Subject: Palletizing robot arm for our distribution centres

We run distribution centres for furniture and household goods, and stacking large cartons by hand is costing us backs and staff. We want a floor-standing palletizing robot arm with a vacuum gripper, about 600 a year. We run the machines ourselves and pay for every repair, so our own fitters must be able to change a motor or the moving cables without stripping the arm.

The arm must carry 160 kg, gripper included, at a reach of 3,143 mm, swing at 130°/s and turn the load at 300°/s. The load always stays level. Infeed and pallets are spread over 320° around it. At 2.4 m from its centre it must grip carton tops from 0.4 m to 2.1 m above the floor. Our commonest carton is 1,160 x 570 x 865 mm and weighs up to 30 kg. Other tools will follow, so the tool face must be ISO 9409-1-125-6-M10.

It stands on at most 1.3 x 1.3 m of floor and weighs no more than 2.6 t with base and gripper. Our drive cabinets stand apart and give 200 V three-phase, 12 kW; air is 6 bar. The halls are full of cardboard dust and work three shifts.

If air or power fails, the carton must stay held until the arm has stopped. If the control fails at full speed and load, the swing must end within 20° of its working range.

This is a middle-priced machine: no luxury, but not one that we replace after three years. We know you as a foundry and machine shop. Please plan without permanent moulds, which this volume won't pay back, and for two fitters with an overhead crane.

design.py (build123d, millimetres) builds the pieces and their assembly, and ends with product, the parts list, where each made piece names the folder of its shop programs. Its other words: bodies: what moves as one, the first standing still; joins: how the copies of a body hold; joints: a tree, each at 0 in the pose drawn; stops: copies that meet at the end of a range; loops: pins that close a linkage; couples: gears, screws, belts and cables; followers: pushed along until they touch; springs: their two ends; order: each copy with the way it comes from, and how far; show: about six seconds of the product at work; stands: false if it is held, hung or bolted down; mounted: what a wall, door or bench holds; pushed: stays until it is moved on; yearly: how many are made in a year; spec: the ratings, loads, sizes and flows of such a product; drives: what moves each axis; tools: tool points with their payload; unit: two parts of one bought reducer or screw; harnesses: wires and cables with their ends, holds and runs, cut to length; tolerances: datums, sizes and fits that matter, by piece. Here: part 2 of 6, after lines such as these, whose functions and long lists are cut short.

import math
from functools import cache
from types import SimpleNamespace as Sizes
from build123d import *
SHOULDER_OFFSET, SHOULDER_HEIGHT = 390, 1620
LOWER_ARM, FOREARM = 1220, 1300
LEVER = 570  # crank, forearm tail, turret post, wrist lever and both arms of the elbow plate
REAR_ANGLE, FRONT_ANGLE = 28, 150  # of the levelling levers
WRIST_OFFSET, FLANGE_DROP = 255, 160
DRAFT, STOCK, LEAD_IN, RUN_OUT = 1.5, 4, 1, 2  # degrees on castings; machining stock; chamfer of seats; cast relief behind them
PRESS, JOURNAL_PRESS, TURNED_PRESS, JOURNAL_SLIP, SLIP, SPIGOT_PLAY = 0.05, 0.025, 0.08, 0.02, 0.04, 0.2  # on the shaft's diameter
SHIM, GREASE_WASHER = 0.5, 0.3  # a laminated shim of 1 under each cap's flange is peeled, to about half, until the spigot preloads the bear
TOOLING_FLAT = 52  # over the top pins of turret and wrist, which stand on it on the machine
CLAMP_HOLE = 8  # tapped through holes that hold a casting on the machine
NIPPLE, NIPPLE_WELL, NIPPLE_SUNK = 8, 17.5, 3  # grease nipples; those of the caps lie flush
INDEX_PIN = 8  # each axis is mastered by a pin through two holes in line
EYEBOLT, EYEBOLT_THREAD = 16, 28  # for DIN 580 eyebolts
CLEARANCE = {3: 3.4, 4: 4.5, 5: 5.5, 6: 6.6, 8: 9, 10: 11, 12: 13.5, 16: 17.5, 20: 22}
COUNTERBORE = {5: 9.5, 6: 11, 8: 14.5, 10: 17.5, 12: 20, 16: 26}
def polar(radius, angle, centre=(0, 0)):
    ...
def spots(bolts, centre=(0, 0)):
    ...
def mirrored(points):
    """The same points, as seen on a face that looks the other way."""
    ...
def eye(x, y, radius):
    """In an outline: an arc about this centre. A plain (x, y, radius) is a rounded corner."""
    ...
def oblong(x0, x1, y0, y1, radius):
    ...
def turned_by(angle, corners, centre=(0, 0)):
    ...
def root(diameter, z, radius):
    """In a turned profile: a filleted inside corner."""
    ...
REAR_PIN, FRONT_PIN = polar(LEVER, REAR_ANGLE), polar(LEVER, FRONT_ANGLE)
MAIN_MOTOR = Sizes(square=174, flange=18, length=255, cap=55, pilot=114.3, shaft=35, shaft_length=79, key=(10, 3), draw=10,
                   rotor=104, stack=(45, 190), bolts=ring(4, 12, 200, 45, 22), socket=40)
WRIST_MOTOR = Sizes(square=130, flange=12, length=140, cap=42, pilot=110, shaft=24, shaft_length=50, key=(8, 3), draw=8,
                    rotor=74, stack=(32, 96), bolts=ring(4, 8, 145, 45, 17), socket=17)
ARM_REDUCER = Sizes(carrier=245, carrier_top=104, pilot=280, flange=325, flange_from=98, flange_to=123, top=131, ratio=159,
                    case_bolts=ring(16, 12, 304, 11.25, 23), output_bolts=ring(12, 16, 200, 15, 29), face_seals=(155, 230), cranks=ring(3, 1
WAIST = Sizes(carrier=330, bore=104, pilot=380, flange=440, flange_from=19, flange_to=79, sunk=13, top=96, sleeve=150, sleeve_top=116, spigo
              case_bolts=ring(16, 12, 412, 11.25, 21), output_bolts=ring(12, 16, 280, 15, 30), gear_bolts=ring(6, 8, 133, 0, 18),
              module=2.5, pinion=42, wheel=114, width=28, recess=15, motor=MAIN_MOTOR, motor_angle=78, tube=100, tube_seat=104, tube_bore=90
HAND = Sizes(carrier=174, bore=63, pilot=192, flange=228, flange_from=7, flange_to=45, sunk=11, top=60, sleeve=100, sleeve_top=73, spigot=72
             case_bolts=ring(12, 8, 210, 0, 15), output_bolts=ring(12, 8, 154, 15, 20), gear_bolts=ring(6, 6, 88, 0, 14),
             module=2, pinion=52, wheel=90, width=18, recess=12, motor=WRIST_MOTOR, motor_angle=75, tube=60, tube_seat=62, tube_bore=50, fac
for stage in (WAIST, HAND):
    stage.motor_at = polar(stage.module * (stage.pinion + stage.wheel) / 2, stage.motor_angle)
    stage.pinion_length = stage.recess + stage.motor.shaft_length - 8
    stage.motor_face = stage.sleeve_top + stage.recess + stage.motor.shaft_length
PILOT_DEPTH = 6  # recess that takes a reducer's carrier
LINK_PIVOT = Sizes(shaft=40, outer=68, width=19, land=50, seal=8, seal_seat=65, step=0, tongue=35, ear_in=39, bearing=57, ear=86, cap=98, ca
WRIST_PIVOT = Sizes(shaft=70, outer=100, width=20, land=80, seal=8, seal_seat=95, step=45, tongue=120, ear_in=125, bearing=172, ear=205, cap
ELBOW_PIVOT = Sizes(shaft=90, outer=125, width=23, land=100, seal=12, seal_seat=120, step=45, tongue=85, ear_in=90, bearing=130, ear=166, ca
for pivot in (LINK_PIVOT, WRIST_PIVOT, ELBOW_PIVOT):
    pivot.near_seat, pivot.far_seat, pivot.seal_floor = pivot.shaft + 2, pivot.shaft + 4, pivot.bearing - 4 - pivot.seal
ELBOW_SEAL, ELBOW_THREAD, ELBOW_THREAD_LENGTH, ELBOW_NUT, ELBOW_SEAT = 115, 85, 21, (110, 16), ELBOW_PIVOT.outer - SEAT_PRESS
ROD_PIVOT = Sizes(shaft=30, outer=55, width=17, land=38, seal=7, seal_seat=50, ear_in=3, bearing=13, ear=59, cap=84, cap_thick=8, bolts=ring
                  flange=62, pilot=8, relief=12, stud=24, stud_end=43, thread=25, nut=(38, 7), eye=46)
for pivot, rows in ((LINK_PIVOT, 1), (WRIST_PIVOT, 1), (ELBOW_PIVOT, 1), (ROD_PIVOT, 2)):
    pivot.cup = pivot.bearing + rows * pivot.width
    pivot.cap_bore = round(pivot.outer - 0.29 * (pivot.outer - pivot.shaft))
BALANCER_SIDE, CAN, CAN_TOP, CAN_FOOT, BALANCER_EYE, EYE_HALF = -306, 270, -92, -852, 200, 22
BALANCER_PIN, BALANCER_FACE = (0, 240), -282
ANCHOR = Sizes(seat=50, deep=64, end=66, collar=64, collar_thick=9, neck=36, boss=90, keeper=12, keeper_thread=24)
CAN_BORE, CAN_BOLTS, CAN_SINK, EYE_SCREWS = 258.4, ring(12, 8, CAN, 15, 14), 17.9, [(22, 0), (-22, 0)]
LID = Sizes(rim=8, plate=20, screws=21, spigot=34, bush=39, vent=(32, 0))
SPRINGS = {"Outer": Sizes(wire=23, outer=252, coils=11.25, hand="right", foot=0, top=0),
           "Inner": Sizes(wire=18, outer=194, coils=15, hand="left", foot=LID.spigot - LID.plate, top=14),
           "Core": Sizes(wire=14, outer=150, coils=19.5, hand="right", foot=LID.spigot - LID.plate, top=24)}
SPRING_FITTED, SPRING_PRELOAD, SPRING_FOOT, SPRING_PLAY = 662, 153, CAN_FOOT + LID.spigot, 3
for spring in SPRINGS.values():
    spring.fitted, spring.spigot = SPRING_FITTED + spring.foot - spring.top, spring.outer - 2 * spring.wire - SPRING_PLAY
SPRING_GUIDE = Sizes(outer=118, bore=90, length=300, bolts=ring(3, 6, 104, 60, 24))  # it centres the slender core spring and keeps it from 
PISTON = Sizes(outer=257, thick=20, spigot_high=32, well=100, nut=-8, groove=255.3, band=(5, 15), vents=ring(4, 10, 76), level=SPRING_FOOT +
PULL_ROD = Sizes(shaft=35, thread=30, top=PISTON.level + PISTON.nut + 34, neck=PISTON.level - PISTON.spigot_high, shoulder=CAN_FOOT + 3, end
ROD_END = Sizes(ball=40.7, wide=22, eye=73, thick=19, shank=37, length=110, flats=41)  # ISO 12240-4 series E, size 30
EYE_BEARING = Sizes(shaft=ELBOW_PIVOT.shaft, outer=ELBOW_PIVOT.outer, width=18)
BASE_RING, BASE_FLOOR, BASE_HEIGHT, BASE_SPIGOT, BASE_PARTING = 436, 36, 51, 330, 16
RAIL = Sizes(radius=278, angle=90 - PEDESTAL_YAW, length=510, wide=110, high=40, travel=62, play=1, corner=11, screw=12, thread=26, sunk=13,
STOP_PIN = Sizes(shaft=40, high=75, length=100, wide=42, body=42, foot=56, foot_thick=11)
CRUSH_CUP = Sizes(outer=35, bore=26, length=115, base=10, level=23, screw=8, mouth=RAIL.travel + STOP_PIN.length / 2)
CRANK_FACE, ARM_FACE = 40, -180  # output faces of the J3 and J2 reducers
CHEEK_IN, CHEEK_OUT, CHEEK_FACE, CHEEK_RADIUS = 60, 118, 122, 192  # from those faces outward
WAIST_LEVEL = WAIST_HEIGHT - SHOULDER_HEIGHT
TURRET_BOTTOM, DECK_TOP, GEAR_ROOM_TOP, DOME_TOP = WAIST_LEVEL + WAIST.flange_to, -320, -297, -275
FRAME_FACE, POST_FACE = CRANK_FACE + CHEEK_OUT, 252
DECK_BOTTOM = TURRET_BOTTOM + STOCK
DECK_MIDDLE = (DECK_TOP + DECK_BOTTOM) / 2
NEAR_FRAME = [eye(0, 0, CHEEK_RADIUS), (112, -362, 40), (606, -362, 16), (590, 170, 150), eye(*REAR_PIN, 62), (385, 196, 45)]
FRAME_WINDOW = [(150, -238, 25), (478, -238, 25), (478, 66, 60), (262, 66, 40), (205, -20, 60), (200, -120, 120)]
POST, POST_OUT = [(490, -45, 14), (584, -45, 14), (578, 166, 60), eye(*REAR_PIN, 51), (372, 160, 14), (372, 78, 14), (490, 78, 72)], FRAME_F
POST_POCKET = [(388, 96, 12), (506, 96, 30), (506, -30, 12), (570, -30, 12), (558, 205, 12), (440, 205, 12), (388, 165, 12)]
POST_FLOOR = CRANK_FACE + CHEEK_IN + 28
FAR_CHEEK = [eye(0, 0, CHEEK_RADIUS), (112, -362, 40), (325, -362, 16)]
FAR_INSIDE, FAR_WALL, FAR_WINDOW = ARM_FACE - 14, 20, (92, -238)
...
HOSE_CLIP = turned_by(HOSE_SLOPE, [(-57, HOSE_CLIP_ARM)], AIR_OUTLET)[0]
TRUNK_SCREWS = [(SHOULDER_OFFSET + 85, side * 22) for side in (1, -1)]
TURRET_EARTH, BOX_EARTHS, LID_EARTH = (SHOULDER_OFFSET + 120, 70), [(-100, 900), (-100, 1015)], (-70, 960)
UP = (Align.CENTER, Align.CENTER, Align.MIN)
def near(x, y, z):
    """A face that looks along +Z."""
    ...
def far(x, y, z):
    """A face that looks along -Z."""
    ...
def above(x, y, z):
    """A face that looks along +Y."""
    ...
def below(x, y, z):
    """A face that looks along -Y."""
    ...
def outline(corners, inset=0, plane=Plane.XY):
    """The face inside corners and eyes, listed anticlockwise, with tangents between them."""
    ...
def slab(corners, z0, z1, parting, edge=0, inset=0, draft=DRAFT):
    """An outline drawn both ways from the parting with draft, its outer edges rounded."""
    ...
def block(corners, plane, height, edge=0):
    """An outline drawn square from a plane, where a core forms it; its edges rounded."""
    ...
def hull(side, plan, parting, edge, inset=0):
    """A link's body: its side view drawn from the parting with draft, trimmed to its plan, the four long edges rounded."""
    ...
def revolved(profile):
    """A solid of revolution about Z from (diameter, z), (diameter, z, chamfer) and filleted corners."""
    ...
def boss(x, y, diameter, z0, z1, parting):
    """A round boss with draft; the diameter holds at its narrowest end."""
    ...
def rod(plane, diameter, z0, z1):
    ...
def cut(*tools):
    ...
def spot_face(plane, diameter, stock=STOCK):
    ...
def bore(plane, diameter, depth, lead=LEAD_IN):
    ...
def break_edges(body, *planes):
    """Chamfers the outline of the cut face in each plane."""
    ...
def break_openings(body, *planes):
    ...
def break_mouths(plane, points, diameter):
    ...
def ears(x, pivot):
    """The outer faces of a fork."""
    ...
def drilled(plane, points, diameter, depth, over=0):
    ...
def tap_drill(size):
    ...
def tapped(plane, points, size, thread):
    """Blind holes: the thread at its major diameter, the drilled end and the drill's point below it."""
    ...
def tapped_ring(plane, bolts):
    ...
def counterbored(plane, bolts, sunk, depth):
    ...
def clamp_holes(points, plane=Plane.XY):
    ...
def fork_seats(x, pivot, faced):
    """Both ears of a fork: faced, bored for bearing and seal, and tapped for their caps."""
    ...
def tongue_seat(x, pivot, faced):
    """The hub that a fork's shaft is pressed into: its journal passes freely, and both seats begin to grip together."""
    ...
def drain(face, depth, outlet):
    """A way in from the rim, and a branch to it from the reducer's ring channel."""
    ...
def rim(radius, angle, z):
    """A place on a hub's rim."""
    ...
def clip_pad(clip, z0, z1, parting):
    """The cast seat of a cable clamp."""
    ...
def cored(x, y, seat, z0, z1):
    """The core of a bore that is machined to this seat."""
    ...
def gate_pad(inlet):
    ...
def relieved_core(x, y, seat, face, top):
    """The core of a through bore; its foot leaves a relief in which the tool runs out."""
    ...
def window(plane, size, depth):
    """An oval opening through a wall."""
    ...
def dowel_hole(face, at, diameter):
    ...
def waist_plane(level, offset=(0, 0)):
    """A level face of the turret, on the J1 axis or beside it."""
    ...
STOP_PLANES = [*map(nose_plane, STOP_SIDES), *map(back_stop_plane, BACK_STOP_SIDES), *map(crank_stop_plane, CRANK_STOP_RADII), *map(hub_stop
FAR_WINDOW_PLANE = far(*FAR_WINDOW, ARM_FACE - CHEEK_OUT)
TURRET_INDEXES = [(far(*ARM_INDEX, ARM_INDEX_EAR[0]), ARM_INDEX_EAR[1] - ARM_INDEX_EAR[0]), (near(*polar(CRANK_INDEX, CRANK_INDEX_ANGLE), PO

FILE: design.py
@cache
def turret_skin():
    inner, outer = CRANK_FACE + CHEEK_IN, ARM_FACE - CHEEK_IN
    half = MAIN_MOTOR.square / 2 + 4
    nose = turned_by(STOP_ANGLE, [(STOP_RADIUS - 42, BUFFER_HIGH, 9), (STOP_RADIUS + 52, BUFFER_HIGH, 9), (STOP_RADIUS + 32, BUFFER_HIGH + 62, 9), (STOP_RADIUS - 28, BUFFER_HIGH + 58, 9)])
    back_stop = turned_by(BACK_STOP_ANGLE, [(BACK_STOP_RADIUS - 32, -BUFFER_HIGH, 9), (BACK_STOP_RADIUS - 12, -100, 9), (BACK_STOP_RADIUS + 75, -85, 9), (BACK_STOP_RADIUS + 40, -BUFFER_HIGH, 9)])
    crank_stop = [(170, -335, 9), (290, -335, 9), *turned_by(CRANK_STOP_ANGLE, [(CRANK_STOP_RADII[1] + 29, CRANK_STOP_PAD, 6), (CRANK_STOP_RADII[0] - 29, CRANK_STOP_PAD, 6)])]
    hub_stop = turned_by(HUB_STOP_ANGLE, [(HUB_STOP_RADIUS - 28, BUFFER_HIGH, 6), (HUB_STOP_RADIUS + 28, BUFFER_HIGH, 6), (245, 145, 6), (174, 165, 6)])
    with BuildPart() as skin:
        add(slab(NEAR_FRAME, inner, FRAME_FACE, inner + 12, 9))
        cut(block(FRAME_WINDOW, Plane.XY.offset(inner - 1), CHEEK_OUT))
        fillet(skin.edges(Select.LAST).filter_by(Plane.XY), 8)
        add(slab(POST, inner + 20, POST_OUT, inner + 20, 9))
        cut(pocket([(182, 92, 12), (352, 92, 12), (352, 172, 12), (118, 172, 12)], FRAME_FACE - 14, FRAME_FACE), pocket(POST_POCKET, POST_FLOOR, inner))
        add(slab(FRAME_RIB, FRAME_FACE - 4, FRAME_FACE + FRAME_RIB_HIGH, FRAME_FACE - 4, 7))
        add(boss(*REAR_PIN, 84, FRAME_FACE, POST_FACE + STOCK, FRAME_FACE))
        add(slab(FAR_CHEEK, ARM_FACE - CHEEK_OUT, FAR_INSIDE, outer - 12, 9))
        add(slab([(197, -18, 6), (220, -90, 6), eye(*ARM_INDEX, 17)], *ARM_INDEX_EAR, ARM_INDEX_EAR[0] + 18, 4))
        add(slab(BALANCER_LUG, BALANCER_FACE + 2, BALANCER_FACE + ANCHOR.deep - 4, outer - 12, 6))
        add(boss(*BALANCER_PIN, ANCHOR.boss, BALANCER_FACE - STOCK, BALANCER_FACE + ANCHOR.deep, outer - 12))
        add(boss(0, 0, MOTOR_PLATE + 4, inner + 20, CRANK_FACE + CHEEK_FACE + STOCK, inner + 20))
        add(boss(0, 0, MOTOR_PLATE + 4, ARM_FACE - CHEEK_FACE - STOCK, outer - 20, outer - 20))
        add(below(0, 0, 0).location * slab(TURRET_DECK, -DECK_TOP, -DECK_BOTTOM, -DECK_MIDDLE, 7))
        add(waist_plane(0).location * revolved([(0, TURRET_BOTTOM - STOCK), (WAIST.flange + 6, TURRET_BOTTOM - STOCK), (WAIST.flange + 6, DECK_TOP - 12), (340, DECK_TOP - 12), (336, DOME_TOP, 10), (0, DOME_TOP)]))
        add(waist_plane(0, WAIST.motor_at).location * slab(oblong(-half, half, -half, half, 14), DECK_TOP - 12, WAIST_LEVEL + WAIST.motor_face + STOCK, DECK_TOP - 12))
        add(block(NOSE_WEB, Plane.XY.offset(STOP_SIDES[0] - 50), STOP_SIDES[1] - STOP_SIDES[0] + 100, 8))
        add(block(nose, Plane.XY.offset(STOP_SIDES[0] - 40), STOP_SIDES[1] - STOP_SIDES[0] + 80, 6))
        add(block([(10, -262, 12), (118, -352, 12), (165, -325, 12), (48, -230, 12)], Plane.XY.offset(outer - 20), inner - outer + 40))  # web between the cheeks
        add(block(back_stop, Plane.XY.offset(BACK_STOP_SIDES[0] - 32), BACK_STOP_SIDES[1] - BACK_STOP_SIDES[0] + 64, 6))
        add(block(crank_stop, Plane.XY.offset(CRANK_STOP_SIDE - 28), 56, 5))
        add(block(hub_stop, Plane.XY.offset(HUB_STOP_SIDES[0] - 28), inner + 42 - HUB_STOP_SIDES[0], 5))
        add(slab(DOG, *DOG_SIDES, DOG_SIDES[0], 4))
        cut(pocket(oblong(SHOULDER_OFFSET - 14, SHOULDER_OFFSET + 14, -428, -374, 8), DOG_SIDES[1] - 7, DOG_SIDES[1]))
        split(bisect_by=below(0, REAR_PIN[1] + TOOLING_FLAT, 0))
    return skin.part


@cache
def turret_cores():
    with BuildPart() as room:  # the grease room of the J1 gears
        add(waist_plane(0).location * revolved([(0, TURRET_BOTTOM - 30), (WAIST.pilot - 2 * STOCK, TURRET_BOTTOM - 30), (WAIST.pilot - 2 * STOCK, TURRET_BOTTOM + 28, 4), (304, TURRET_BOTTOM + 28),
                                                (304, GEAR_ROOM_TOP, 4), (WAIST.seal - 2 * STOCK, GEAR_ROOM_TOP), (WAIST.seal - 2 * STOCK, DOME_TOP + 30), (0, DOME_TOP + 30)]))
        floor = WAIST_LEVEL + WAIST.sleeve_top - 6
        add(waist_plane(0, WAIST.motor_at).location * revolved([(0, floor), (128, floor, 3), (128, DOME_TOP + 15), (MAIN_MOTOR.pilot - 2 * STOCK, DOME_TOP + 20),
                                                                (MAIN_MOTOR.pilot - 2 * STOCK, DOME_TOP + 70), (0, DOME_TOP + 70)]))
    with BuildPart() as cheek:
        add(block(FAR_ROOM, Plane.XY.offset(ARM_FACE - CHEEK_OUT + FAR_WALL), FAR_INSIDE - ARM_FACE + CHEEK_OUT - 2 * FAR_WALL, 10))
        add(window(FAR_WINDOW_PLANE, CORE_WINDOW, FAR_WALL + 15))
    with BuildPart() as seats:  # it widens round the J2 reducer's case, and for both flanges
        ends, shoulder = (ARM_FACE - 170, CRANK_FACE + 170), ARM_REDUCER.flange_from + STOCK
        add([cored(0, 0, ARM_REDUCER.pilot, *ends), rod(Plane.XY, ARM_REDUCER.pilot + 12, ARM_FACE - CHEEK_IN, ARM_FACE)])
        add([cored(0, 0, ARM_REDUCER.flange + 2, *span) for span in ((ends[0], ARM_FACE - shoulder), (CRANK_FACE + shoulder, ends[1]))])
    return [room.part, seats.part, cheek.part, cored(*BALANCER_PIN, ANCHOR.seat, BALANCER_FACE - 30, FAR_INSIDE), rod(near(*REAR_PIN, 0), 44, 70, 185)]


def make_turret():
    seat, motor = below(SHOULDER_OFFSET, TURRET_BOTTOM, 0), waist_plane(WAIST_LEVEL + WAIST.motor_face, WAIST.motor_at)
    cheeks = near(0, 0, CRANK_FACE + CHEEK_FACE), far(0, 0, ARM_FACE - CHEEK_FACE)
    with BuildPart() as turret:
        add([turret_skin(), gate_pad(TURRET_GATE)])
        cut(*turret_cores())
        for face in cheeks:
            shoulder = face.offset(ARM_REDUCER.flange_from - CHEEK_FACE)
            spot_face(face, MOTOR_PLATE + 12)
            bore(face, ARM_REDUCER.flange + 2, CHEEK_FACE - ARM_REDUCER.flange_from)
            bore(shoulder, ARM_REDUCER.pilot, ARM_REDUCER.flange_from - CHEEK_IN + 1)
            tapped_ring(shoulder, ARM_REDUCER.case_bolts)
        spot_face(seat, WAIST.flange + 12)
        bore(seat, WAIST.pilot, WAIST.top - WAIST.flange_to + 3)
        tapped_ring(seat, WAIST.case_bolts)
        bore(waist_plane(DOME_TOP), WAIST.seal, DOME_TOP - GEAR_ROOM_TOP + 1)
        spot_face(motor, 256)
        bore(motor, MAIN_MOTOR.pilot, 22)
        tapped_ring(motor, MAIN_MOTOR.bolts)
        pin_seat(near(*REAR_PIN, POST_FACE), 68)
        spot_face(far(*BALANCER_PIN, BALANCER_FACE), ANCHOR.boss + 6)
        bore(far(*BALANCER_PIN, BALANCER_FACE), ANCHOR.seat, ANCHOR.end)
        drilled(above(0, DOME_TOP, 0), mirrored([TURRET_VENT]), 8, DOME_TOP - GEAR_ROOM_TOP)
        drilled(near(0, 0, POST_OUT), TURRET_CLAMPS, CLAMP_HOLE, POST_OUT - CRANK_FACE - CHEEK_IN)
        drilled(below(0, TURRET_BOTTOM, 0), DECK_CLAMPS, CLAMP_HOLE, 70)
        tapped(near(0, 0, FRAME_FACE), POST_SCREWS + [p for clip in SILL_CLIPS for p in clip_screws(*clip)], 6, 14)
        tapped(near(0, 0, POST_OUT), clip_screws(*POST_CLIP), 6, 14)
        tapped(far(0, 0, ARM_FACE - CHEEK_OUT), mirrored(clip_screws(*FAR_CLIP)), 6, 14)
        tapped(below(0, DECK_BOTTOM, 0), POINTER_SCREWS, 6, 14)
        tapped(above(0, DECK_TOP, 0), mirrored(TURRET_EYEBOLTS), EYEBOLT, EYEBOLT_THREAD)
        tapped(above(0, DOME_TOP, 0), mirrored([*TRUNK_SCREWS, TURRET_EARTH]), 6, 14)
        for pad in STOP_PLANES:
            tapped(pad, [(0, 0)], 10, 20)
        for face, thick in TURRET_INDEXES:
            drilled(face, [(0, 0)], INDEX_PIN, thick)
        break_edges(turret, *cheeks, seat, motor)
    return turret.part


def pin_seat(face, depth):
    """A rod pin's seat: a bored recess for its flange, and a fine thread behind it."""
    spot_face(face, 104)
    bore(face, ROD_PIVOT.flange, ROD_PIVOT.pilot)
    drilled(face, [(0, 0)], ROD_PIVOT.stud + 1, ROD_PIVOT.relief)
    drilled(face, [(0, 0)], ROD_PIVOT.stud, min(depth, ROD_PIVOT.stud_end + 8))
    drilled(face, [(0, 0)], tap_drill(ROD_PIVOT.stud), depth)


def eye_core(collar):
    return collar.location * relieved_core(0, 0, ROD_PIVOT.seal_seat, ROD_PIVOT.ear_in, ROD_PIVOT.ear)


def rod_eye(collar):
    """The eye that turns on a pin which stands on this face."""
    face = collar.offset(ROD_PIVOT.ear)
    spot_face(face, 112)
    bore(face, ROD_PIVOT.outer, ROD_PIVOT.ear - ROD_PIVOT.bearing)
    drilled(face, [(0, 0)], ROD_PIVOT.seal_seat, ROD_PIVOT.ear)
    tapped_ring(face, ROD_PIVOT.bolts)


@cache
def motor_plate_skin():
    pad = MOTOR_PAD_TOP + STOCK
    return revolved([(0, 14), (170, 14), (174, 9.5), (226, 9.5), (230, 14), (ARM_REDUCER.pilot - 9, 14), (ARM_REDUCER.pilot - 7, -STOCK), (MOTOR_PLATE - 1.4, -STOCK), (MOTOR_PLATE, MOTOR_PLATE_PARTING), (MOTOR_PLATE - 0.8, MOTOR_PLATE_THICK, 3),
                     (MOTOR_PAD + 1, MOTOR_PLATE_THICK), (MOTOR_PAD, pad), (0, pad)])


def make_motor_plate():
    pad, underside = near(0, 0, MOTOR_PAD_TOP), far(0, 0, 0)
    with BuildPart() as plate:
        add(motor_plate_skin())
        spot_face(pad, MOTOR_PAD + 4)
        spot_face(underside, MOTOR_PLATE + 4)
        bore(underside, ARM_REDUCER.pilot, 9)
        bore(pad, MAIN_MOTOR.pilot, MOTOR_PAD_TOP)
        counterbored(near(0, 0, MOTOR_PLATE_THICK), ARM_REDUCER.case_bolts, 13, MOTOR_PLATE_THICK)
        tapped(pad, spots(MAIN_MOTOR.bolts), MAIN_MOTOR.bolts.size, PLATE_THREAD)
        clamp_holes(spots(PLATE_GREASE))
        break_edges(plate, pad, underside)
        break_mouths(near(0, 0, MOTOR_PLATE_THICK), spots(ARM_REDUCER.case_bolts), COUNTERBORE[ARM_REDUCER.case_bolts.size])
    return plate.part


def arm_reliefs(wall=0):
    """What the lower arm leaves free: the room of crank and turret frame at its foot, and the gap of its fork."""
    slant = Plane((0, 0, 0), (*polar(1, RELIEF_ANGLE), 0), (*polar(1, RELIEF_ANGLE - 90), 0)).offset(-450)
    step = [(-400, HUB_FACE - wall, 20), (RELIEF + wall, HUB_FACE - wall, 30 + wall), (RELIEF + 20 + wall, 240, 20), (-400, 240, 20)]
    gap = ELBOW_PIVOT.ear_in + wall
    return [block(step, slant, 900), block(oblong(CROTCH - wall, 1500, -gap, gap, 35 + wall), Plane.XZ.offset(-300), 600)]


def arm_rim(x, y, angle, z):
    """A place on the drafted rim of the lower arm, which looks this way."""
    lean = math.copysign(math.tan(math.radians(DRAFT)), z - ARM_PARTING)
    return Plane((*polar(-lean * (z - ARM_PARTING), angle, (x, y)), z), (*polar(1, angle + 90), 0), (*polar(1, angle), lean))


TAIL_BUFFER_PLANES = [arm_rim(TAIL_BUFFER, LOWER_ARM_SIDE[1][1], 270, z) for z in TAIL_BUFFER_SIDES]
EAR_NIPPLE_PLANES, EAR_GREASE_WAY = [arm_rim(LOWER_ARM + LOWER_ARM_SIDE[4][2], 0, 0, z) for z in EAR_NIPPLES], 56
ARM_WINDOW_PLANES = [arm_rim(x, LOWER_ARM_SIDE[-1][1], 90, 0) for x in ARM_WINDOWS]
ARM_DRAIN = (rim(LOWER_ARM_SIDE[0][2] - (ARM_PARTING - ARM_DRAIN_LEVEL) * math.tan(math.radians(DRAFT)), ARM_DRAIN_ANGLE, ARM_DRAIN_LEVEL), 65, far(*polar(ARM_REDUCER.outlet / 2, ARM_DRAIN_ANGLE), ARM_FACE))
ARM_INDEX_PLANE = far(*turned_by(-90, [ARM_INDEX])[0], BACK_LUG_BACK)


def grease_way(face, depth):
    drilled(face, [(0, 0)], tap_drill(NIPPLE), depth)
    tapped(face, [(0, 0)], NIPPLE, 12)


@cache
def lower_arm_skin():
    lug = turned_by(FRONT_LUG_ANGLE, [(215, 0, 9), (215, -75, 9), (262, -75, 30), (STOP_RADIUS + 35, -22, 12), (STOP_RADIUS + 35, 0, 9)])
    with BuildPart() as skin:
        add(hull(LOWER_ARM_SIDE, LOWER_ARM_PLAN, ARM_PARTING, 20))
        cut(*arm_reliefs())
        add(boss(0, 0, 272, ARM_FACE - PILOT_DEPTH - STOCK, -120, -120))
        for side in (1, -1):
            add(boss(LOWER_ARM, 0, ELBOW_PIVOT.cap + 4, *sorted((side * 120, side * (ELBOW_PIVOT.ear + STOCK))), side * 120))
        add(slab(lug, *FRONT_LUG_SIDES, ARM_PARTING, 6))
        add(block(oblong(940, ARM_EYEBOLT[0] + 28, 112, ARM_BUFFER_PAD, 10), Plane.XY.offset(-84), 168, 6))
        add(slab(turned_by(BACK_LUG_ANGLE, BACK_LUG), BACK_LUG_BACK, BACK_LUG_FACE, BACK_LUG_FACE, 4))
        add(slab(ARM_STEP, -85, 100, ARM_PARTING, 4))
    return skin.part


@cache
def lower_arm_cores():
    with BuildPart() as room:
        add(hull(LOWER_ARM_SIDE, LOWER_ARM_PLAN, ARM_PARTING, 20, ARM_WALL))
        cut(*arm_reliefs(ARM_WALL))
        cut(rod(Plane.XY, 310, -200, ARM_FACE + 44), rod(near(LOWER_ARM, 0, 0), 230, -200, 200))
        add([window(face, CORE_WINDOW, 45) for face in ARM_WINDOW_PLANES])
        add(rod(Plane.XY, HUB_CORE, -235, 40))
    return [room.part, cored(LOWER_ARM, 0, ELBOW_PIVOT.seal_seat, -215, 215)]


def make_lower_arm():
    hub = far(0, 0, ARM_FACE - PILOT_DEPTH)
    with BuildPart() as arm:
        add(lower_arm_skin())
        cut(*lower_arm_cores())
        spot_face(hub, 290)
        bore(hub, ARM_REDUCER.carrier, PILOT_DEPTH)
        tapped_ring(far(0, 0, ARM_FACE), ARM_REDUCER.output_bolts)
        fork_seats(LOWER_ARM, ELBOW_PIVOT, 190)
        tapped(above(0, ARM_BUFFER_PAD, 0), ARM_BUFFERS, 10, 20)
        tapped(above(0, ARM_BUFFER_PAD, 0), [ARM_EYEBOLT], EYEBOLT, EYEBOLT_THREAD)
        for face in TAIL_BUFFER_PLANES:
            tapped(face, [(0, 0)], 10, 20)
        for face in EAR_NIPPLE_PLANES:
            grease_way(face, EAR_GREASE_WAY)
        drain(*ARM_DRAIN)
        dowel_hole(ARM_INDEX_PLANE, (0, 0), INDEX_PIN)
        clamp_holes(ARM_CLAMPS)
        break_edges(arm, *ears(LOWER_ARM, ELBOW_PIVOT))
    return arm.part


CRANK_DRAIN = (rim(CRANK_SIDE[0][2], 180, CRANK_PARTING), 58, near(-ARM_REDUCER.outlet / 2, 0, CRANK_FACE))
CRANK_INDEX_PLANE = near(CRANK_INDEX, 0, CRANK_HALF)


@cache
def crank_skin():
    ear, top = LINK_PIVOT.ear + STOCK, CRANK_LUG_SIDES[1] + 1
    with BuildPart() as skin:
        add(slab(CRANK_LUG, *CRANK_LUG_SIDES, CRANK_PARTING, 5))
        cut(boss(0, 0, ARM_REDUCER.pilot + 12, CRANK_FACE + 2, top, top))  # the lug reaches over the reducer's case
        add(hull(CRANK_SIDE, CRANK_PLAN, CRANK_PARTING, 9))
        add(boss(0, 0, 270, CRANK_PARTING, CRANK_FACE + PILOT_DEPTH + STOCK, CRANK_PARTING))
        add(boss(LEVER, 0, LINK_PIVOT.cap + 3, -ear, ear, CRANK_PARTING))
        cut(block(CRANK_GAP, Plane.XZ.offset(-400), 800), boss(0, 0, ARM_REDUCER.carrier - 3 * STOCK, CRANK_FACE + STOCK, CRANK_FACE + 20, CRANK_FACE + 20))
    return skin.part


def crank_cores():
    return [rod(Plane.XY, 70, -80, 90), cored(LEVER, 0, LINK_PIVOT.seal_seat, -125, 125)]


def make_crank():
    hub = near(0, 0, CRANK_FACE + PILOT_DEPTH)
    with BuildPart() as crank:
        add(crank_skin())
        add(gate_pad(CRANK_GATE))
        cut(*crank_cores())
        spot_face(hub, 280)
        bore(hub, ARM_REDUCER.carrier, PILOT_DEPTH)
        tapped_ring(near(0, 0, CRANK_FACE), ARM_REDUCER.output_bolts)
        fork_seats(LEVER, LINK_PIVOT, 112)
        drain(*CRANK_DRAIN)
        dowel_hole(CRANK_INDEX_PLANE, (0, 0), INDEX_PIN)
        clamp_holes(CRANK_CLAMPS)
        break_edges(crank, *ears(LEVER, LINK_PIVOT))
    return crank.part


def pocket(corners, floor, face, edge=5):
    """A drafted pocket that opens from its floor toward this face."""
    mouth = face + math.copysign(1, face - floor)
    return slab(corners, min(floor, mouth), max(floor, mouth), mouth, edge, draft=3)


@cache
def drive_link_skin():
    upper = [(LOWER_ARM - x, y, r) for x, y, r in reversed(LINK_POCKET)]
    with BuildPart() as skin:
        add(slab(LINK_SIDE, -LINK_HALF, LINK_HALF, 0, 7))
        cut(*(pocket(corners, side * LINK_WEB, side * LINK_HALF) for corners in (LINK_POCKET, upper) for side in (1, -1)))
        add([boss(x, 0, 76, -LINK_PIVOT.tongue - STOCK, LINK_PIVOT.tongue + STOCK, 0) for x in (0, LOWER_ARM)])
    return skin.part


def make_drive_link():
    with BuildPart() as link:
        add([drive_link_skin(), gate_pad(LINK_GATE)])
        for x in (0, LOWER_ARM):
            tongue_seat(x, LINK_PIVOT, 84)
        clamp_holes(LINK_CLAMPS)
    return link.part


FOREARM_WINDOW_PLANES = [Plane((x, y, 0), (*polar(1, slope), 0), (*polar(1, slope + 90), 0)) for x, y, slope in FOREARM_WINDOWS]


@cache
def forearm_skin():
    with BuildPart() as skin:
        add(hull(FOREARM_SIDE, FOREARM_PLAN, 0, 18))
        for x, diameter, half in ((-FOREARM, 132, WRIST_PIVOT.tongue), (0, 150, ELBOW_PIVOT.tongue), (LEVER, LINK_PIVOT.cap + 3, LINK_PIVOT.ear)):
            add(boss(x, 0, diameter, -half - STOCK, half + STOCK, 0))
        cut(block(oblong(TAIL_CROTCH, 900, -LINK_PIVOT.ear_in, LINK_PIVOT.ear_in, 30), Plane.XZ.offset(-400), 800))
        add([clip_pad(clip, seat, -55, -55) for clip, seat in FOREARM_CLIPS])
        add(slab(turned_by(0, oblong(-28, 28, -38, 0, 7), FOREARM_EYEBOLT), -26, 26, 0, 5))
    return skin.part


def forearm_bores():
    return [cored(-FOREARM, 0, WRIST_PIVOT.near_seat, -165, 165), cored(0, 0, ELBOW_PIVOT.near_seat, -135, 135)]


@cache
def forearm_cores():
    with BuildPart() as room:
        add(hull(FOREARM_SIDE, FOREARM_PLAN, 0, 18, FOREARM_WALL))
        split(bisect_by=Plane.YZ.offset(TAIL_CROTCH - 15), keep=Keep.BOTTOM)
        for x, diameter, pivot in ((-FOREARM, 150, WRIST_PIVOT), (0, 140, ELBOW_PIVOT)):  # the shafts' seats reach in from both walls
            cut(rod(near(x, 0, 0), diameter, pivot.step, 100), rod(far(x, 0, 0), diameter, pivot.step, 100))
        cut(*(block(corners, Plane.XY.offset(-100), 200) for corners in FEED_RIBS), rod(near(*FEED_POST_AT, 0), FEED_POST, -100, 100))
        add(forearm_bores())
        add([window(face, CORE_WINDOW, 45) for face in FOREARM_WINDOW_PLANES])
    return [room.part, cored(LEVER, 0, LINK_PIVOT.seal_seat, -125, 125)]


def make_forearm():
    with BuildPart() as arm:
        add(forearm_skin())
        add(gate_pad(FOREARM_GATE))
        cut(*forearm_cores())
        tongue_seat(-FOREARM, WRIST_PIVOT, 140)
        tongue_seat(0, ELBOW_PIVOT, 160)
        fork_seats(LEVER, LINK_PIVOT, 112)
        clamp_holes(FOREARM_CLAMPS)
        drilled(above(*FOREARM_EYEBOLT, 0), [(0, 0)], EYEBOLT, 45)
        for clip, seat in FOREARM_CLIPS:
            tapped(far(0, 0, seat), mirrored(clip_screws(*clip)), 6, 14)
        break_edges(arm, *ears(LEVER, LINK_PIVOT))
    return arm.part


@cache
def elbow_plate_skin():
    front = turned_by(FRONT_ANGLE, [(165, -82, 22), (490, -52, 22), (490, 54, 22), (165, 92, 22)])
    with BuildPart() as skin:
        add(slab(PLATE_SIDE, PLATE_IN, PLATE_OUT, PLATE_PARTING, 8))
        cut(pocket(front, PLATE_OUT - 7, PLATE_OUT))
        add([slab(corners, PLATE_RIB_FACE, PLATE_IN + 4, PLATE_IN + 4, 4) for corners in PLATE_RIBS])
        add(boss(0, 0, HOOD + 4, PLATE_PARTING, PLATE_HUB + STOCK, PLATE_PARTING))
        add(boss(0, 0, 165, PLATE_HUB_IN, PLATE_PARTING, PLATE_PARTING))
        add(boss(*FRONT_PIN, 98, PLATE_PARTING, PLATE_PIN.face + STOCK, PLATE_PARTING))
        add(boss(*REAR_PIN, 84, PLATE_PARTING, POST_FACE + STOCK, PLATE_PARTING))
        add(clip_pad(PLATE_CLIP, PLATE_OUT - 5, PLATE_CLIP_SEAT, PLATE_OUT - 5))
    return skin.part


def elbow_plate_cores():
    return [cored(0, 0, ELBOW_SEAL, PLATE_HUB_IN - 25, PLATE_HUB + 30), cored(*FRONT_PIN, PLATE_PIN.seat, PLATE_IN - 25, PLATE_PIN.face + 30)]


PLATE_NIPPLE = below(0, PLATE_GATE.at[1] - GATE_PAD, PLATE_PARTING)


def make_elbow_plate():
    hub, head = Plane((0, 0, PLATE_HUB), (*polar(1, REAR_ANGLE), 0), (0, 0, 1)), near(*FRONT_PIN, PLATE_PIN.face)
    with BuildPart() as plate:
        add([elbow_plate_skin(), gate_pad(PLATE_GATE)])
        cut(*elbow_plate_cores())
        spot_face(hub, HOOD + 12)
        bore(hub, ELBOW_SEAT, PLATE_HUB - PLATE_CUPS[1])
        bore(far(0, 0, PLATE_HUB_IN), PLATE_SEAL.outer, PLATE_SEAL.floor - PLATE_HUB_IN)
        drilled(far(0, 0, PLATE_HUB_IN), [(0, 0)], ELBOW_SEAT, PLATE_CUPS[0] - PLATE_HUB_IN)
        grease_way(PLATE_NIPPLE, PLATE_GREASE_WAY)
        drilled(hub, [(0, 0)], ELBOW_SEAL, PLATE_HUB)
        tapped(hub, HOOD_SCREWS, 6, 14)
        spot_face(far(*FRONT_PIN, FRONT_HOST), 2 * ROD_PIVOT.eye + 12)
        spot_face(head, 112)
        bore(head, PLATE_PIN.seat, PLATE_PIN.face - PLATE_IN)
        tapped_ring(head, ROD_PIVOT.bolts)
        pin_seat(near(*REAR_PIN, POST_FACE), POST_FACE - PLATE_IN)
        tapped(near(0, 0, PLATE_CLIP_SEAT), clip_screws(*PLATE_CLIP), 6, 14)
        clamp_holes(PLATE_CLAMPS)
        break_edges(plate, hub, head, near(*REAR_PIN, POST_FACE))
    return plate.part


HOOD_SIDE = oblong(-75, HOOD_LENGTH + 40, -HOOD_WIDTH / 2, HOOD_WIDTH / 2, 22)


def hood_shape(inset):
    """The tunnel in which the harness turns into the elbow shaft."""
    plan = [(-100, -60, 10), (400, -60, 10), (400, HOOD_HIGH - 14, 10), (100, HOOD_HIGH, 200), (-5, HOOD_HIGH, 40), (-100, 14, 10)]
    with BuildPart() as tunnel:
        add(slab(HOOD_SIDE, 2, HOOD_HIGH + 5, 2, inset=inset))
        extrude(outline(plan, inset, Plane.XZ), 100, both=True, mode=Mode.INTERSECT)
        roof = [edge for face in tunnel.faces() if face.normal_at().Z > 0.5 for edge in face.edges()]
        fillet([edge for edge in roof if sum(edge.is_same(other) for other in roof) == 1], 10 - inset)
    return tunnel.part


@cache
def cable_hood_skin():
    with BuildPart() as skin:
        add(hood_shape(0))
        split(bisect_by=Plane.YZ.offset(HOOD_LENGTH), keep=Keep.BOTTOM)
        add(boss(0, 0, HOOD, -3, HOOD_THICK, 2))
    return skin.part


@cache
def cable_hood_cores():
    """The tunnel is open underneath from end to end, so the hood drops over the laid harness."""
    with BuildPart() as room:
        add([hood_shape(HOOD_WALL), slab(HOOD_SIDE, -25, 2, 2, inset=HOOD_WALL)])
        add(boss(0, 0, ELBOW_NUT[0] + 10, -25, 7, 2))
    return [room.part]

def make_cable_hood():
    with BuildPart() as hood:
        add([cable_hood_skin(), gate_pad(HOOD_GATE)])
        cut(*cable_hood_cores())
        split(bisect_by=Plane.XY)
        drilled(near(0, 0, HOOD_THICK), HOOD_SCREWS, CLEARANCE[6], HOOD_THICK)
    return hood.part


def rod_side(length, half):
    return [eye(0, 0, ROD_PIVOT.eye - 6), (110, -half, 200), (length - 110, -half, 200), eye(length, 0, ROD_PIVOT.eye - 6), (length - 110, half, 200), (110, half, 200)]


FRONT_COLLARS, REAR_COLLARS = [near(0, 0, LEVER_FACE), far(FOREARM, 0, FRONT_HOST)], [near(x, 0, POST_FACE) for x in (0, LOWER_ARM)]


@cache
def front_rod_skin():
    with BuildPart() as skin:
        add(slab(rod_side(FOREARM, 21), FRONT_ROD_MID - 18, FRONT_ROD_MID + 18, FRONT_ROD_MID, 7))
        add(boss(0, 0, 2 * ROD_PIVOT.eye, LEVER_FACE + ROD_PIVOT.ear_in, LEVER_FACE + ROD_PIVOT.ear + STOCK, FRONT_ROD_MID))
        add(boss(FOREARM, 0, 2 * ROD_PIVOT.eye, FRONT_HOST - ROD_PIVOT.ear - STOCK, FRONT_HOST - ROD_PIVOT.ear_in, FRONT_ROD_MID))
    return skin.part


def make_front_rod():
    with BuildPart() as link:
        add([front_rod_skin(), gate_pad(FRONT_ROD_GATE)])
        for collar in FRONT_COLLARS:
            cut(eye_core(collar))
            rod_eye(collar)
            break_edges(link, collar.offset(ROD_PIVOT.ear))
        clamp_holes(FRONT_ROD_CLAMPS)
    return link.part


@cache
def rear_rod_skin():
    with BuildPart() as skin:
        add(slab(rod_side(LOWER_ARM, 25), REAR_ROD_MID - 18, REAR_ROD_MID + 18, REAR_ROD_MID, 7))
        add([boss(x, 0, 2 * ROD_PIVOT.eye, POST_FACE + ROD_PIVOT.ear_in, POST_FACE + ROD_PIVOT.ear + STOCK, REAR_ROD_MID) for x in (0, LOWER_ARM)])
        add([slab(oblong(x - 17, x + 17, ROD_CABLE - 35, ROD_CABLE + 35, 8), REAR_ROD_MID - 19, ROD_CABLE_SEAT, REAR_ROD_MID) for x in ROD_CABLE_CLAMPS])
    return skin.part


def make_rear_rod():
    with BuildPart() as link:
        add([rear_rod_skin(), gate_pad(REAR_ROD_GATE)])
        for collar in REAR_COLLARS:
            cut(eye_core(collar))
            rod_eye(collar)
            break_edges(link, collar.offset(ROD_PIVOT.ear))
        drilled(near(0, 0, ROD_CABLE_SEAT), [p for x in ROD_CABLE_CLAMPS for p in clip_screws(x, ROD_CABLE, 0)], 6, 50)
    return link.part


def hand_plane(level, offset=(0, 0)):
    """A level face of the wrist housing, on the J4 axis or beside it."""
    return above(offset[0] - WRIST_OFFSET, level, -offset[1])


FINGER_PLANE = Plane((FINGER_BACK, FLANGE_WAYS - FLANGE_DROP, 0), z_dir=(1, 0, 0))


@cache
def wrist_housing_skin():
    half = WRIST_MOTOR.square / 2 + 3
    with BuildPart() as skin:
        add(hull(WRIST_SIDE, WRIST_PLAN, WRIST_PARTING, 8))
        cut(*(pocket(WRIST_WINDOW, WRIST_PARTING, WRIST_PARTING + side * 75, 0) for side in (1, -1)))
        add(boss(*FRONT_PIN, 92, LEVER_CLIP_SEAT, LEVER_FACE + STOCK, WRIST_PARTING))
        add(below(0, 0, 0).location * slab(WRIST_BODY, -WRIST_TOP, -WRIST_BOTTOM - STOCK, -WRIST_MIDDLE, 7))
        add(rod(hand_plane(WRIST_BOTTOM), HAND.flange + 4, -STOCK, 10))
        add(hand_plane(0, HAND.motor_at).location * slab(oblong(-half, half, -half, half, 12), WRIST_TOP - 12, HAND_LEVEL + HAND.motor_face + STOCK, WRIST_TOP - 12))
        add(slab(WRIST_FAR_ARM, -182, -132, -145, 8))
        add(block(WRIST_FINGER, Plane.XY.offset(-FINGER_WIDE / 2), FINGER_WIDE, 4))
        add(clip_pad(WRIST_CLIP, WRIST_CLIP_SEAT, -195, -195))
        for side in (1, -1):
            add(boss(0, 0, 156, *sorted((side * WRIST_PIVOT.ear_in, side * (WRIST_PIVOT.ear + STOCK))), side * WRIST_PIVOT.ear_in))
        split(bisect_by=below(0, FRONT_PIN[1] + TOOLING_FLAT, 0))
    return skin.part


@cache
def wrist_housing_cores():
    floor, seal = HAND_LEVEL + HAND.sleeve_top - 6, HAND.tube + 20 - 2 * STOCK
    with BuildPart() as room:  # the grease room of the J4 gears
        add(hand_plane(0).location * revolved([(0, WRIST_BOTTOM - 30), (HAND.pilot - 2 * STOCK, WRIST_BOTTOM - 30), (HAND.pilot - 2 * STOCK, WRIST_ROOM_TOP), (seal, WRIST_ROOM_TOP), (seal, 10), (0, 10)]))
        add(hand_plane(0, HAND.motor_at).location * revolved([(0, floor), (118, floor, 2), (118, WRIST_ROOM_TOP), (WRIST_MOTOR.pilot - 2 * STOCK, WRIST_ROOM_TOP + 6), (WRIST_MOTOR.pilot - 2 * STOCK, 30), (0, 30)]))
    return [room.part, cored(0, 0, WRIST_PIVOT.seal_seat, -250, 250)]


def make_wrist_housing():
    seat, motor = below(-WRIST_OFFSET, WRIST_BOTTOM, 0), hand_plane(HAND_LEVEL + HAND.motor_face, HAND.motor_at)
    with BuildPart() as housing:
        add(wrist_housing_skin())
        cut(*wrist_housing_cores())
        fork_seats(0, WRIST_PIVOT, 166)
        pin_seat(near(*FRONT_PIN, LEVER_FACE), 46)
        spot_face(seat, HAND.flange + 10)
        bore(seat, HAND.pilot, WRIST_ROOM_TOP - WRIST_BOTTOM - 2)
        tapped_ring(seat, HAND.case_bolts)
        bore(hand_plane(WRIST_TOP), HAND.tube + 20, WRIST_TOP - WRIST_ROOM_TOP + 1)
        cut(block(oblong(-71, 71, -71, 71, 12), motor, STOCK + 1))
        bore(motor, WRIST_MOTOR.pilot, 38)
        tapped_ring(motor, WRIST_MOTOR.bolts)
        drilled(above(0, WRIST_TOP, 0), mirrored(WRIST_GREASE), 8, WRIST_TOP - WRIST_ROOM_TOP)
        clamp_holes(WRIST_CLAMPS + EAR_CLAMPS)
        drilled(below(0, WRIST_BOTTOM, 0), WRIST_FLOOR_CLAMPS, CLAMP_HOLE, 100)
        tapped(far(0, 0, LEVER_CLIP_SEAT), mirrored(clip_screws(*LEVER_CLIP)), 6, 14)
        tapped(far(0, 0, WRIST_CLIP_SEAT), mirrored(clip_screws(*WRIST_CLIP)), 6, 14)
        tapped(above(0, WRIST_TOP, 0), mirrored([TOOL_CLIP]), 6, 12)
        tapped(far(*HOSE_CLIP, WRIST_WALL), [(0, 0)], 6, 14)
        drilled(FINGER_PLANE, [(0, 0)], INDEX_PIN, FINGER_THICK)
        break_edges(housing, *ears(0, WRIST_PIVOT), near(*FRONT_PIN, LEVER_FACE), seat, motor)
    return housing.part


# ================================================================ turned pieces; a profile runs round the section in (diameter, z, chamfer)
def sleeve(inside, outside, z0, z1, chamfer=0.5):
    return [(inside, z0, chamfer), (outside, z0, chamfer), (outside, z1, chamfer), (inside, z1, chamfer)]


def spacer_profile(pivot):
    return sleeve(pivot.shaft + 0.1, pivot.land, 0, pivot.bearing - pivot.tongue)


def cap_profile(pivot, recess=None):
    """A cap stands on its shim at z = 0, and its spigot reaches down to the bearing's cup. Without a recess it is an open ring."""
    inside, spigot, top, reach = pivot.cap_bore, pivot.outer - SPIGOT_PLAY, pivot.cap_thick, pivot.ear + SHIM - pivot.cup
    edge = [(inside, -reach, 0.5), (spigot, -reach, 0.8), (spigot, 0), (pivot.cap, 0, 0.5), (pivot.cap, top, 1.5)]
    return edge + ([(inside, top, 0.5)] if recess is None else [(0, top), (0, recess), (inside, recess)])


def shaft_seats(pivot, end):
    """The outside of a pivot's shaft between its journals' ends: the collar, which is the far seal's land, and the two seats in the tongue."""
    journal, far_seat, near_seat = pivot.shaft + JOURNAL_PRESS, pivot.far_seat + PRESS, pivot.near_seat + PRESS
    return [(journal, -end[0], *end[1:]), (journal, -pivot.bearing), (pivot.land, -pivot.bearing, 1), (pivot.land, -pivot.tongue), (far_seat, -pivot.tongue), (far_seat, -pivot.step, 0.4),
            (near_seat, -pivot.step), (near_seat, pivot.tongue - 1, 0.4), (journal, pivot.tongue - 1), (journal, *end)]


def lid_profile(hole):
    """An end of the balancer; its outer face lies at z = 0."""
    spigot, recess, lead = CAN_BORE - SPIGOT_PLAY, SPRINGS["Inner"].outer + SPRING_PLAY, (0.8,) if hole else ()
    return [(hole, 0, *lead), (CAN, 0, 4), (CAN, LID.rim), (spigot, LID.rim), (spigot, LID.spigot, 1), (recess, LID.spigot, 1), (recess, LID.plate), (hole, LID.plate)]


def tube_profile(stage, seat_length, length):
    """Only the foot is a press fit; the seal's land passes that bore without touching."""
    seat, collar = stage.tube_seat + TURNED_PRESS, stage.tube_seat + 6
    return [(stage.tube_bore, -3, 1.5), (collar, -3, 0.5), (collar, 0), (seat, 0), (seat, seat_length, 0.4), (stage.tube, seat_length), (stage.tube, length, 1.5), (stage.tube_bore, length, 1.5)]


ELBOW_SHAFT_FROM, ELBOW_SHAFT_TO, ELBOW_SLIDE = BALANCER_SIDE - EYE_BEARING.width / 2 + 4, PLATE_NUT - 4, ELBOW_PIVOT.shaft - JOURNAL_SLIP
ELBOW_ENDS = (ELBOW_SHAFT_FROM - ELBOW_THREAD_LENGTH, ELBOW_SHAFT_TO + ELBOW_THREAD_LENGTH)
ROD_NUT_SEAT, ANCHOR_NUT_SEAT = ROD_PIVOT.bearing + 2 * ROD_PIVOT.width, BALANCER_FACE - BALANCER_SIDE + ROD_END.wide / 2
LINK_PIN_END, WRIST_SHAFT_END = LINK_PIVOT.cup + 2, WRIST_PIVOT.cup + 2
SPRING_STEPS = [corner for spring, low in zip(SPRINGS.values(), (SPRINGS["Inner"].top, SPRINGS["Core"].top, PISTON.spigot_high)) for corner in ((spring.spigot, -spring.top), (spring.spigot, -low, 1))]
PLATE_PIN_HEAD = FRONT_HOST - PLATE_PIN.face


def pin_journal(shoulder, nut):
    """The journal of a rod pin or the anchor pin, and the thread of its nut."""
    journal = ROD_PIVOT.shaft + 0.01
    return [root(journal, shoulder, 0.8), (journal, nut - 3, 0.8), (ROD_PIVOT.thread, nut - 3), (ROD_PIVOT.thread, nut + 9, 1), (0, nut + 9)]


PROFILES = {
    "link pin": [(0, -LINK_PIN_END), *shaft_seats(LINK_PIVOT, (LINK_PIN_END, 1.5)), (0, LINK_PIN_END)],
    "wrist shaft": [(WRIST_PIVOT.bore, -WRIST_SHAFT_END, 1.5), *shaft_seats(WRIST_PIVOT, (WRIST_SHAFT_END, 1.5)), (WRIST_PIVOT.bore, WRIST_SHAFT_END, 1.5)],
    "elbow shaft": [(ELBOW_PIVOT.bore, ELBOW_ENDS[0], 1.5), (ELBOW_THREAD, ELBOW_ENDS[0], 1.5), (ELBOW_THREAD, ELBOW_SHAFT_FROM), (ELBOW_SLIDE, ELBOW_SHAFT_FROM, 1), (ELBOW_SLIDE, -ELBOW_PIVOT.cup),
                    *shaft_seats(ELBOW_PIVOT, (ELBOW_PIVOT.cup,)), (ELBOW_SLIDE, ELBOW_PIVOT.cup), (ELBOW_SLIDE, ELBOW_SHAFT_TO, 1), (ELBOW_THREAD, ELBOW_SHAFT_TO),
                    (ELBOW_THREAD, ELBOW_ENDS[1], 1.5), (ELBOW_PIVOT.bore, ELBOW_ENDS[1], 1.5)],
    "rod pin": [(0, -ROD_PIVOT.stud_end), (ROD_PIVOT.stud, -ROD_PIVOT.stud_end, 1.5), (ROD_PIVOT.stud, -ROD_PIVOT.pilot), (ROD_PIVOT.flange - SLIP, -ROD_PIVOT.pilot, 0.8), (ROD_PIVOT.flange - SLIP, 0, 0.5),
                root(ROD_PIVOT.land, 0, 2), (ROD_PIVOT.land, ROD_PIVOT.bearing, 0.8), *pin_journal(ROD_PIVOT.bearing, ROD_NUT_SEAT)],
    "anchor pin": [(0, -ANCHOR.end), (ANCHOR.seat + TURNED_PRESS, -ANCHOR.end, 1.5), root(ANCHOR.seat + TURNED_PRESS, 0, 0.8), (ANCHOR.collar, 0, 0.5), (ANCHOR.collar, ANCHOR.collar_thick, 1),
                   root(ANCHOR.neck, ANCHOR.collar_thick, 2), (ANCHOR.neck, ANCHOR_NUT_SEAT - ROD_END.wide), *pin_journal(ANCHOR_NUT_SEAT - ROD_END.wide, ANCHOR_NUT_SEAT)],
    "plate pin": [(0, PLATE_PIN_HEAD - ROD_PIVOT.cap_thick), (ROD_PIVOT.cap, PLATE_PIN_HEAD - ROD_PIVOT.cap_thick, 1.5), (ROD_PIVOT.cap, PLATE_PIN_HEAD, 0.5), (PLATE_PIN.seat + PRESS, PLATE_PIN_HEAD),
                  (PLATE_PIN.seat + PRESS, 0, 1), root(ROD_PIVOT.land, 0, 2), (ROD_PIVOT.land, ROD_PIVOT.bearing, 0.8), *pin_journal(ROD_PIVOT.bearing, ROD_NUT_SEAT)],
    "crush cup": [(0, 0), (CRUSH_CUP.outer, 0, 1), (CRUSH_CUP.outer, CRUSH_CUP.length, 2), (CRUSH_CUP.bore, CRUSH_CUP.length), (CRUSH_CUP.bore, CRUSH_CUP.base), (0, CRUSH_CUP.base)],  # the chamfer starts the first fold
    "spring guide": [(SPRING_GUIDE.bore, 0, 0.5), (SPRING_GUIDE.outer, 0, 0.5), (SPRING_GUIDE.outer, SPRING_GUIDE.length, 10), (SPRING_GUIDE.bore, SPRING_GUIDE.length, 0.5)],
    "link spacer": spacer_profile(LINK_PIVOT),
    "wrist spacer": spacer_profile(WRIST_PIVOT),
    "elbow spacer": spacer_profile(ELBOW_PIVOT),
    "balancer spacer": sleeve(ELBOW_PIVOT.shaft + 0.1, ELBOW_PIVOT.land, 0, -BALANCER_SIDE - EYE_BEARING.width / 2 - ELBOW_PIVOT.cup),
    "balancer head": lid_profile(0),
    "balancer foot": lid_profile(LID.bush),
    "balancer eye": [(ELBOW_SEAL, -EYE_HALF, 1), (BALANCER_EYE, -EYE_HALF, 3), (BALANCER_EYE, EYE_HALF, 3), (ELBOW_SEAT, EYE_HALF, LEAD_IN),
                     (ELBOW_SEAT, -EYE_BEARING.width / 2), (ELBOW_SEAL, -EYE_BEARING.width / 2)],
    "balancer piston": [(PULL_ROD.thread + 0.1, -PISTON.spigot_high, 0.5), *SPRING_STEPS[::-1],
                        (PISTON.outer, 0, 0.5), (PISTON.outer, PISTON.thick, 1), (PISTON.well, PISTON.thick, 1), (PISTON.well, PISTON.nut), (PULL_ROD.thread + 0.1, PISTON.nut)],
    "pull rod": [(0, PULL_ROD.end), (PULL_ROD.thread, PULL_ROD.end, 1.5), (PULL_ROD.thread, PULL_ROD.shoulder), (PULL_ROD.shaft, PULL_ROD.shoulder, 1), (PULL_ROD.shaft, PULL_ROD.neck, 0.5),
                 (PULL_ROD.thread, PULL_ROD.neck), (PULL_ROD.thread, PULL_ROD.top, 1.5), (0, PULL_ROD.top)],
    "rod cap": cap_profile(ROD_PIVOT, 0),
    "link cap": cap_profile(LINK_PIVOT, -4),
    "wrist cap": cap_profile(WRIST_PIVOT, -4),
    "elbow seal ring": cap_profile(ELBOW_PIVOT),
    "waist tube": tube_profile(WAIST, 34, DOME_TOP - 2 - WAIST_LEVEL + BASE_FLOOR + PILOT_DEPTH),
    "hand tube": tube_profile(HAND, FLANGE_THICK - 11.5, WRIST_TOP + 3 + FLANGE_DROP - 11),
    "tool flange": [(HAND.tube_seat, 11, 0.5), (TOOL_RECESS, 11), (TOOL_RECESS, 0, 1), (TOOL_RIM.outer, 0, 1), (TOOL_RIM.outer, TOOL_RIM.high), (FLANGE, TOOL_RIM.high, 1.5), (FLANGE, FLANGE_THICK + 4, 1), (HAND.carrier, FLANGE_THICK + 4, 0.8), (HAND.carrier, FLANGE_THICK), (HAND.tube_seat, FLANGE_THICK, 0.5)],
    "tool adapter": [(60, -ADAPTER_HIGH - 5, 1), (TOOL_RECESS - 0.4, -ADAPTER_HIGH - 5, 1), (TOOL_RECESS - 0.4, -ADAPTER_HIGH), (ADAPTER, -ADAPTER_HIGH, 1), (ADAPTER, 0, 1), (TOOL_RECESS - SLIP, 0), (TOOL_RECESS - SLIP, 6, 1), (60, 6, 1)],
}
for name, stage in (("waist", WAIST), ("hand", HAND)):
    tip, hub, nose, washer = stage.module * (stage.pinion + 2), stage.motor.shaft + 24, stage.motor.shaft + 9, stage.motor.shaft + 14  # the nose bears on the rotor's shoulder
    PROFILES[name + " pinion"] = [(washer, 0, 0.5), (tip, 0, 0.5), (tip, stage.width + 4, 0.5), (hub, stage.width + 4), (hub, stage.pinion_length - 1.5, 0.5),
                                  (nose, stage.pinion_length - 1.5), (nose, stage.pinion_length), (stage.motor.shaft, stage.pinion_length, 1), (stage.motor.shaft, stage.recess - 1), (washer, stage.recess - 1)]
    PROFILES[name + " wheel"] = sleeve(stage.spigot, stage.module * (stage.wheel + 2), 0, stage.width, 0.3)


def cap(name, pivot, nipple=True):
    top = near(0, 0, pivot.cap_thick)
    with BuildPart() as cover:
        add(revolved(PROFILES[name]))
        counterbored(top, pivot.bolts, pivot.bolts.size, pivot.cap_thick)
        if nipple:
            drilled(top, [(0, 0)], NIPPLE_WELL, NIPPLE_SUNK)
            drilled(top, [(0, 0)], NIPPLE, 2 * pivot.cap_thick)
    return cover.part


def make_link_pin():
    return revolved(PROFILES["link pin"])


def make_wrist_shaft():
    return revolved(PROFILES["wrist shaft"])


def make_elbow_shaft():
    """The harness runs straight through it."""
    return revolved(PROFILES["elbow shaft"])


def make_anchor_pin():
    with BuildPart() as pin:
        add(revolved(PROFILES["anchor pin"]))
        tapped(far(0, 0, -ANCHOR.end), [(0, 0)], ANCHOR.keeper, ANCHOR.keeper_thread)
    return pin.part


def make_stop_pin():
    with BuildPart() as pin:
        Box(STOP_PIN.length, STOP_PIN.foot, STOP_PIN.foot_thick, align=UP)
        Box(STOP_PIN.length, STOP_PIN.wide, STOP_PIN.body, align=UP)
        Cylinder(STOP_PIN.shaft / 2, STOP_PIN.high, align=UP)
        chamfer(pin.edges().group_by(Axis.Z)[-1], LEAD_IN)
    return pin.part


# Seen from below, as (x, length, width, depth): a room for each cup, the slot of the pin, and that of its foot
RAIL_ROOMS = [*((side * (CRUSH_CUP.mouth + CRUSH_CUP.length / 2), CRUSH_CUP.length, STOP_PIN.foot + RAIL.play, RAIL.high) for side in (1, -1)),
              *((0, 2 * CRUSH_CUP.mouth + 60, wide + RAIL.play, deep) for wide, deep in ((STOP_PIN.wide, RAIL.high), (STOP_PIN.foot, STOP_PIN.foot_thick + RAIL.play)))]
RAIL_ENDS, RAIL_END_WALL = [rim(RAIL.length / 2, angle, CRUSH_CUP.level) for angle in (180, 0)], RAIL.length / 2 - CRUSH_CUP.mouth - CRUSH_CUP.length


def make_stop_rail():
    with BuildPart() as rail:
        Box(RAIL.length, RAIL.wide, RAIL.high, align=UP)
        for x, length, width, depth in RAIL_ROOMS:
            with BuildSketch(), Locations((x, 0)):
                RectangleRounded(length, width, RAIL.corner)
            extrude(amount=depth, mode=Mode.SUBTRACT)
        drilled(near(0, 0, RAIL.high), RAIL.screws, CLEARANCE[RAIL.screw], RAIL.high)
        drilled(near(0, 0, RAIL.high), RAIL.screws, COUNTERBORE[RAIL.screw], RAIL.sunk)
        for end in RAIL_ENDS:
            drilled(end, [(0, 0)], CLEARANCE[CRUSH_CUP.screw], RAIL_END_WALL)
        break_edges(rail, near(0, 0, RAIL.high), far(0, 0, 0))
        break_openings(rail, near(0, 0, RAIL.high))
    return rail.part


def make_crush_cup():
    with BuildPart() as cup:
        add(revolved(PROFILES["crush cup"]))
        drilled(far(0, 0, 0), [(0, 0)], CRUSH_CUP.screw, CRUSH_CUP.base)
    return cup.part


def make_plate_pin():
    """It is pressed through the elbow plate from outside, and screwed down by its head."""
    with BuildPart() as pin:
        add(revolved(PROFILES["plate pin"]))
        counterbored(far(0, 0, PLATE_PIN_HEAD - ROD_PIVOT.cap_thick), ROD_PIVOT.bolts, ROD_PIVOT.bolts.size, ROD_PIVOT.cap_thick)
    return pin.part


PIN_SOCKET, PIN_SOCKET_DEPTH = 12, 10
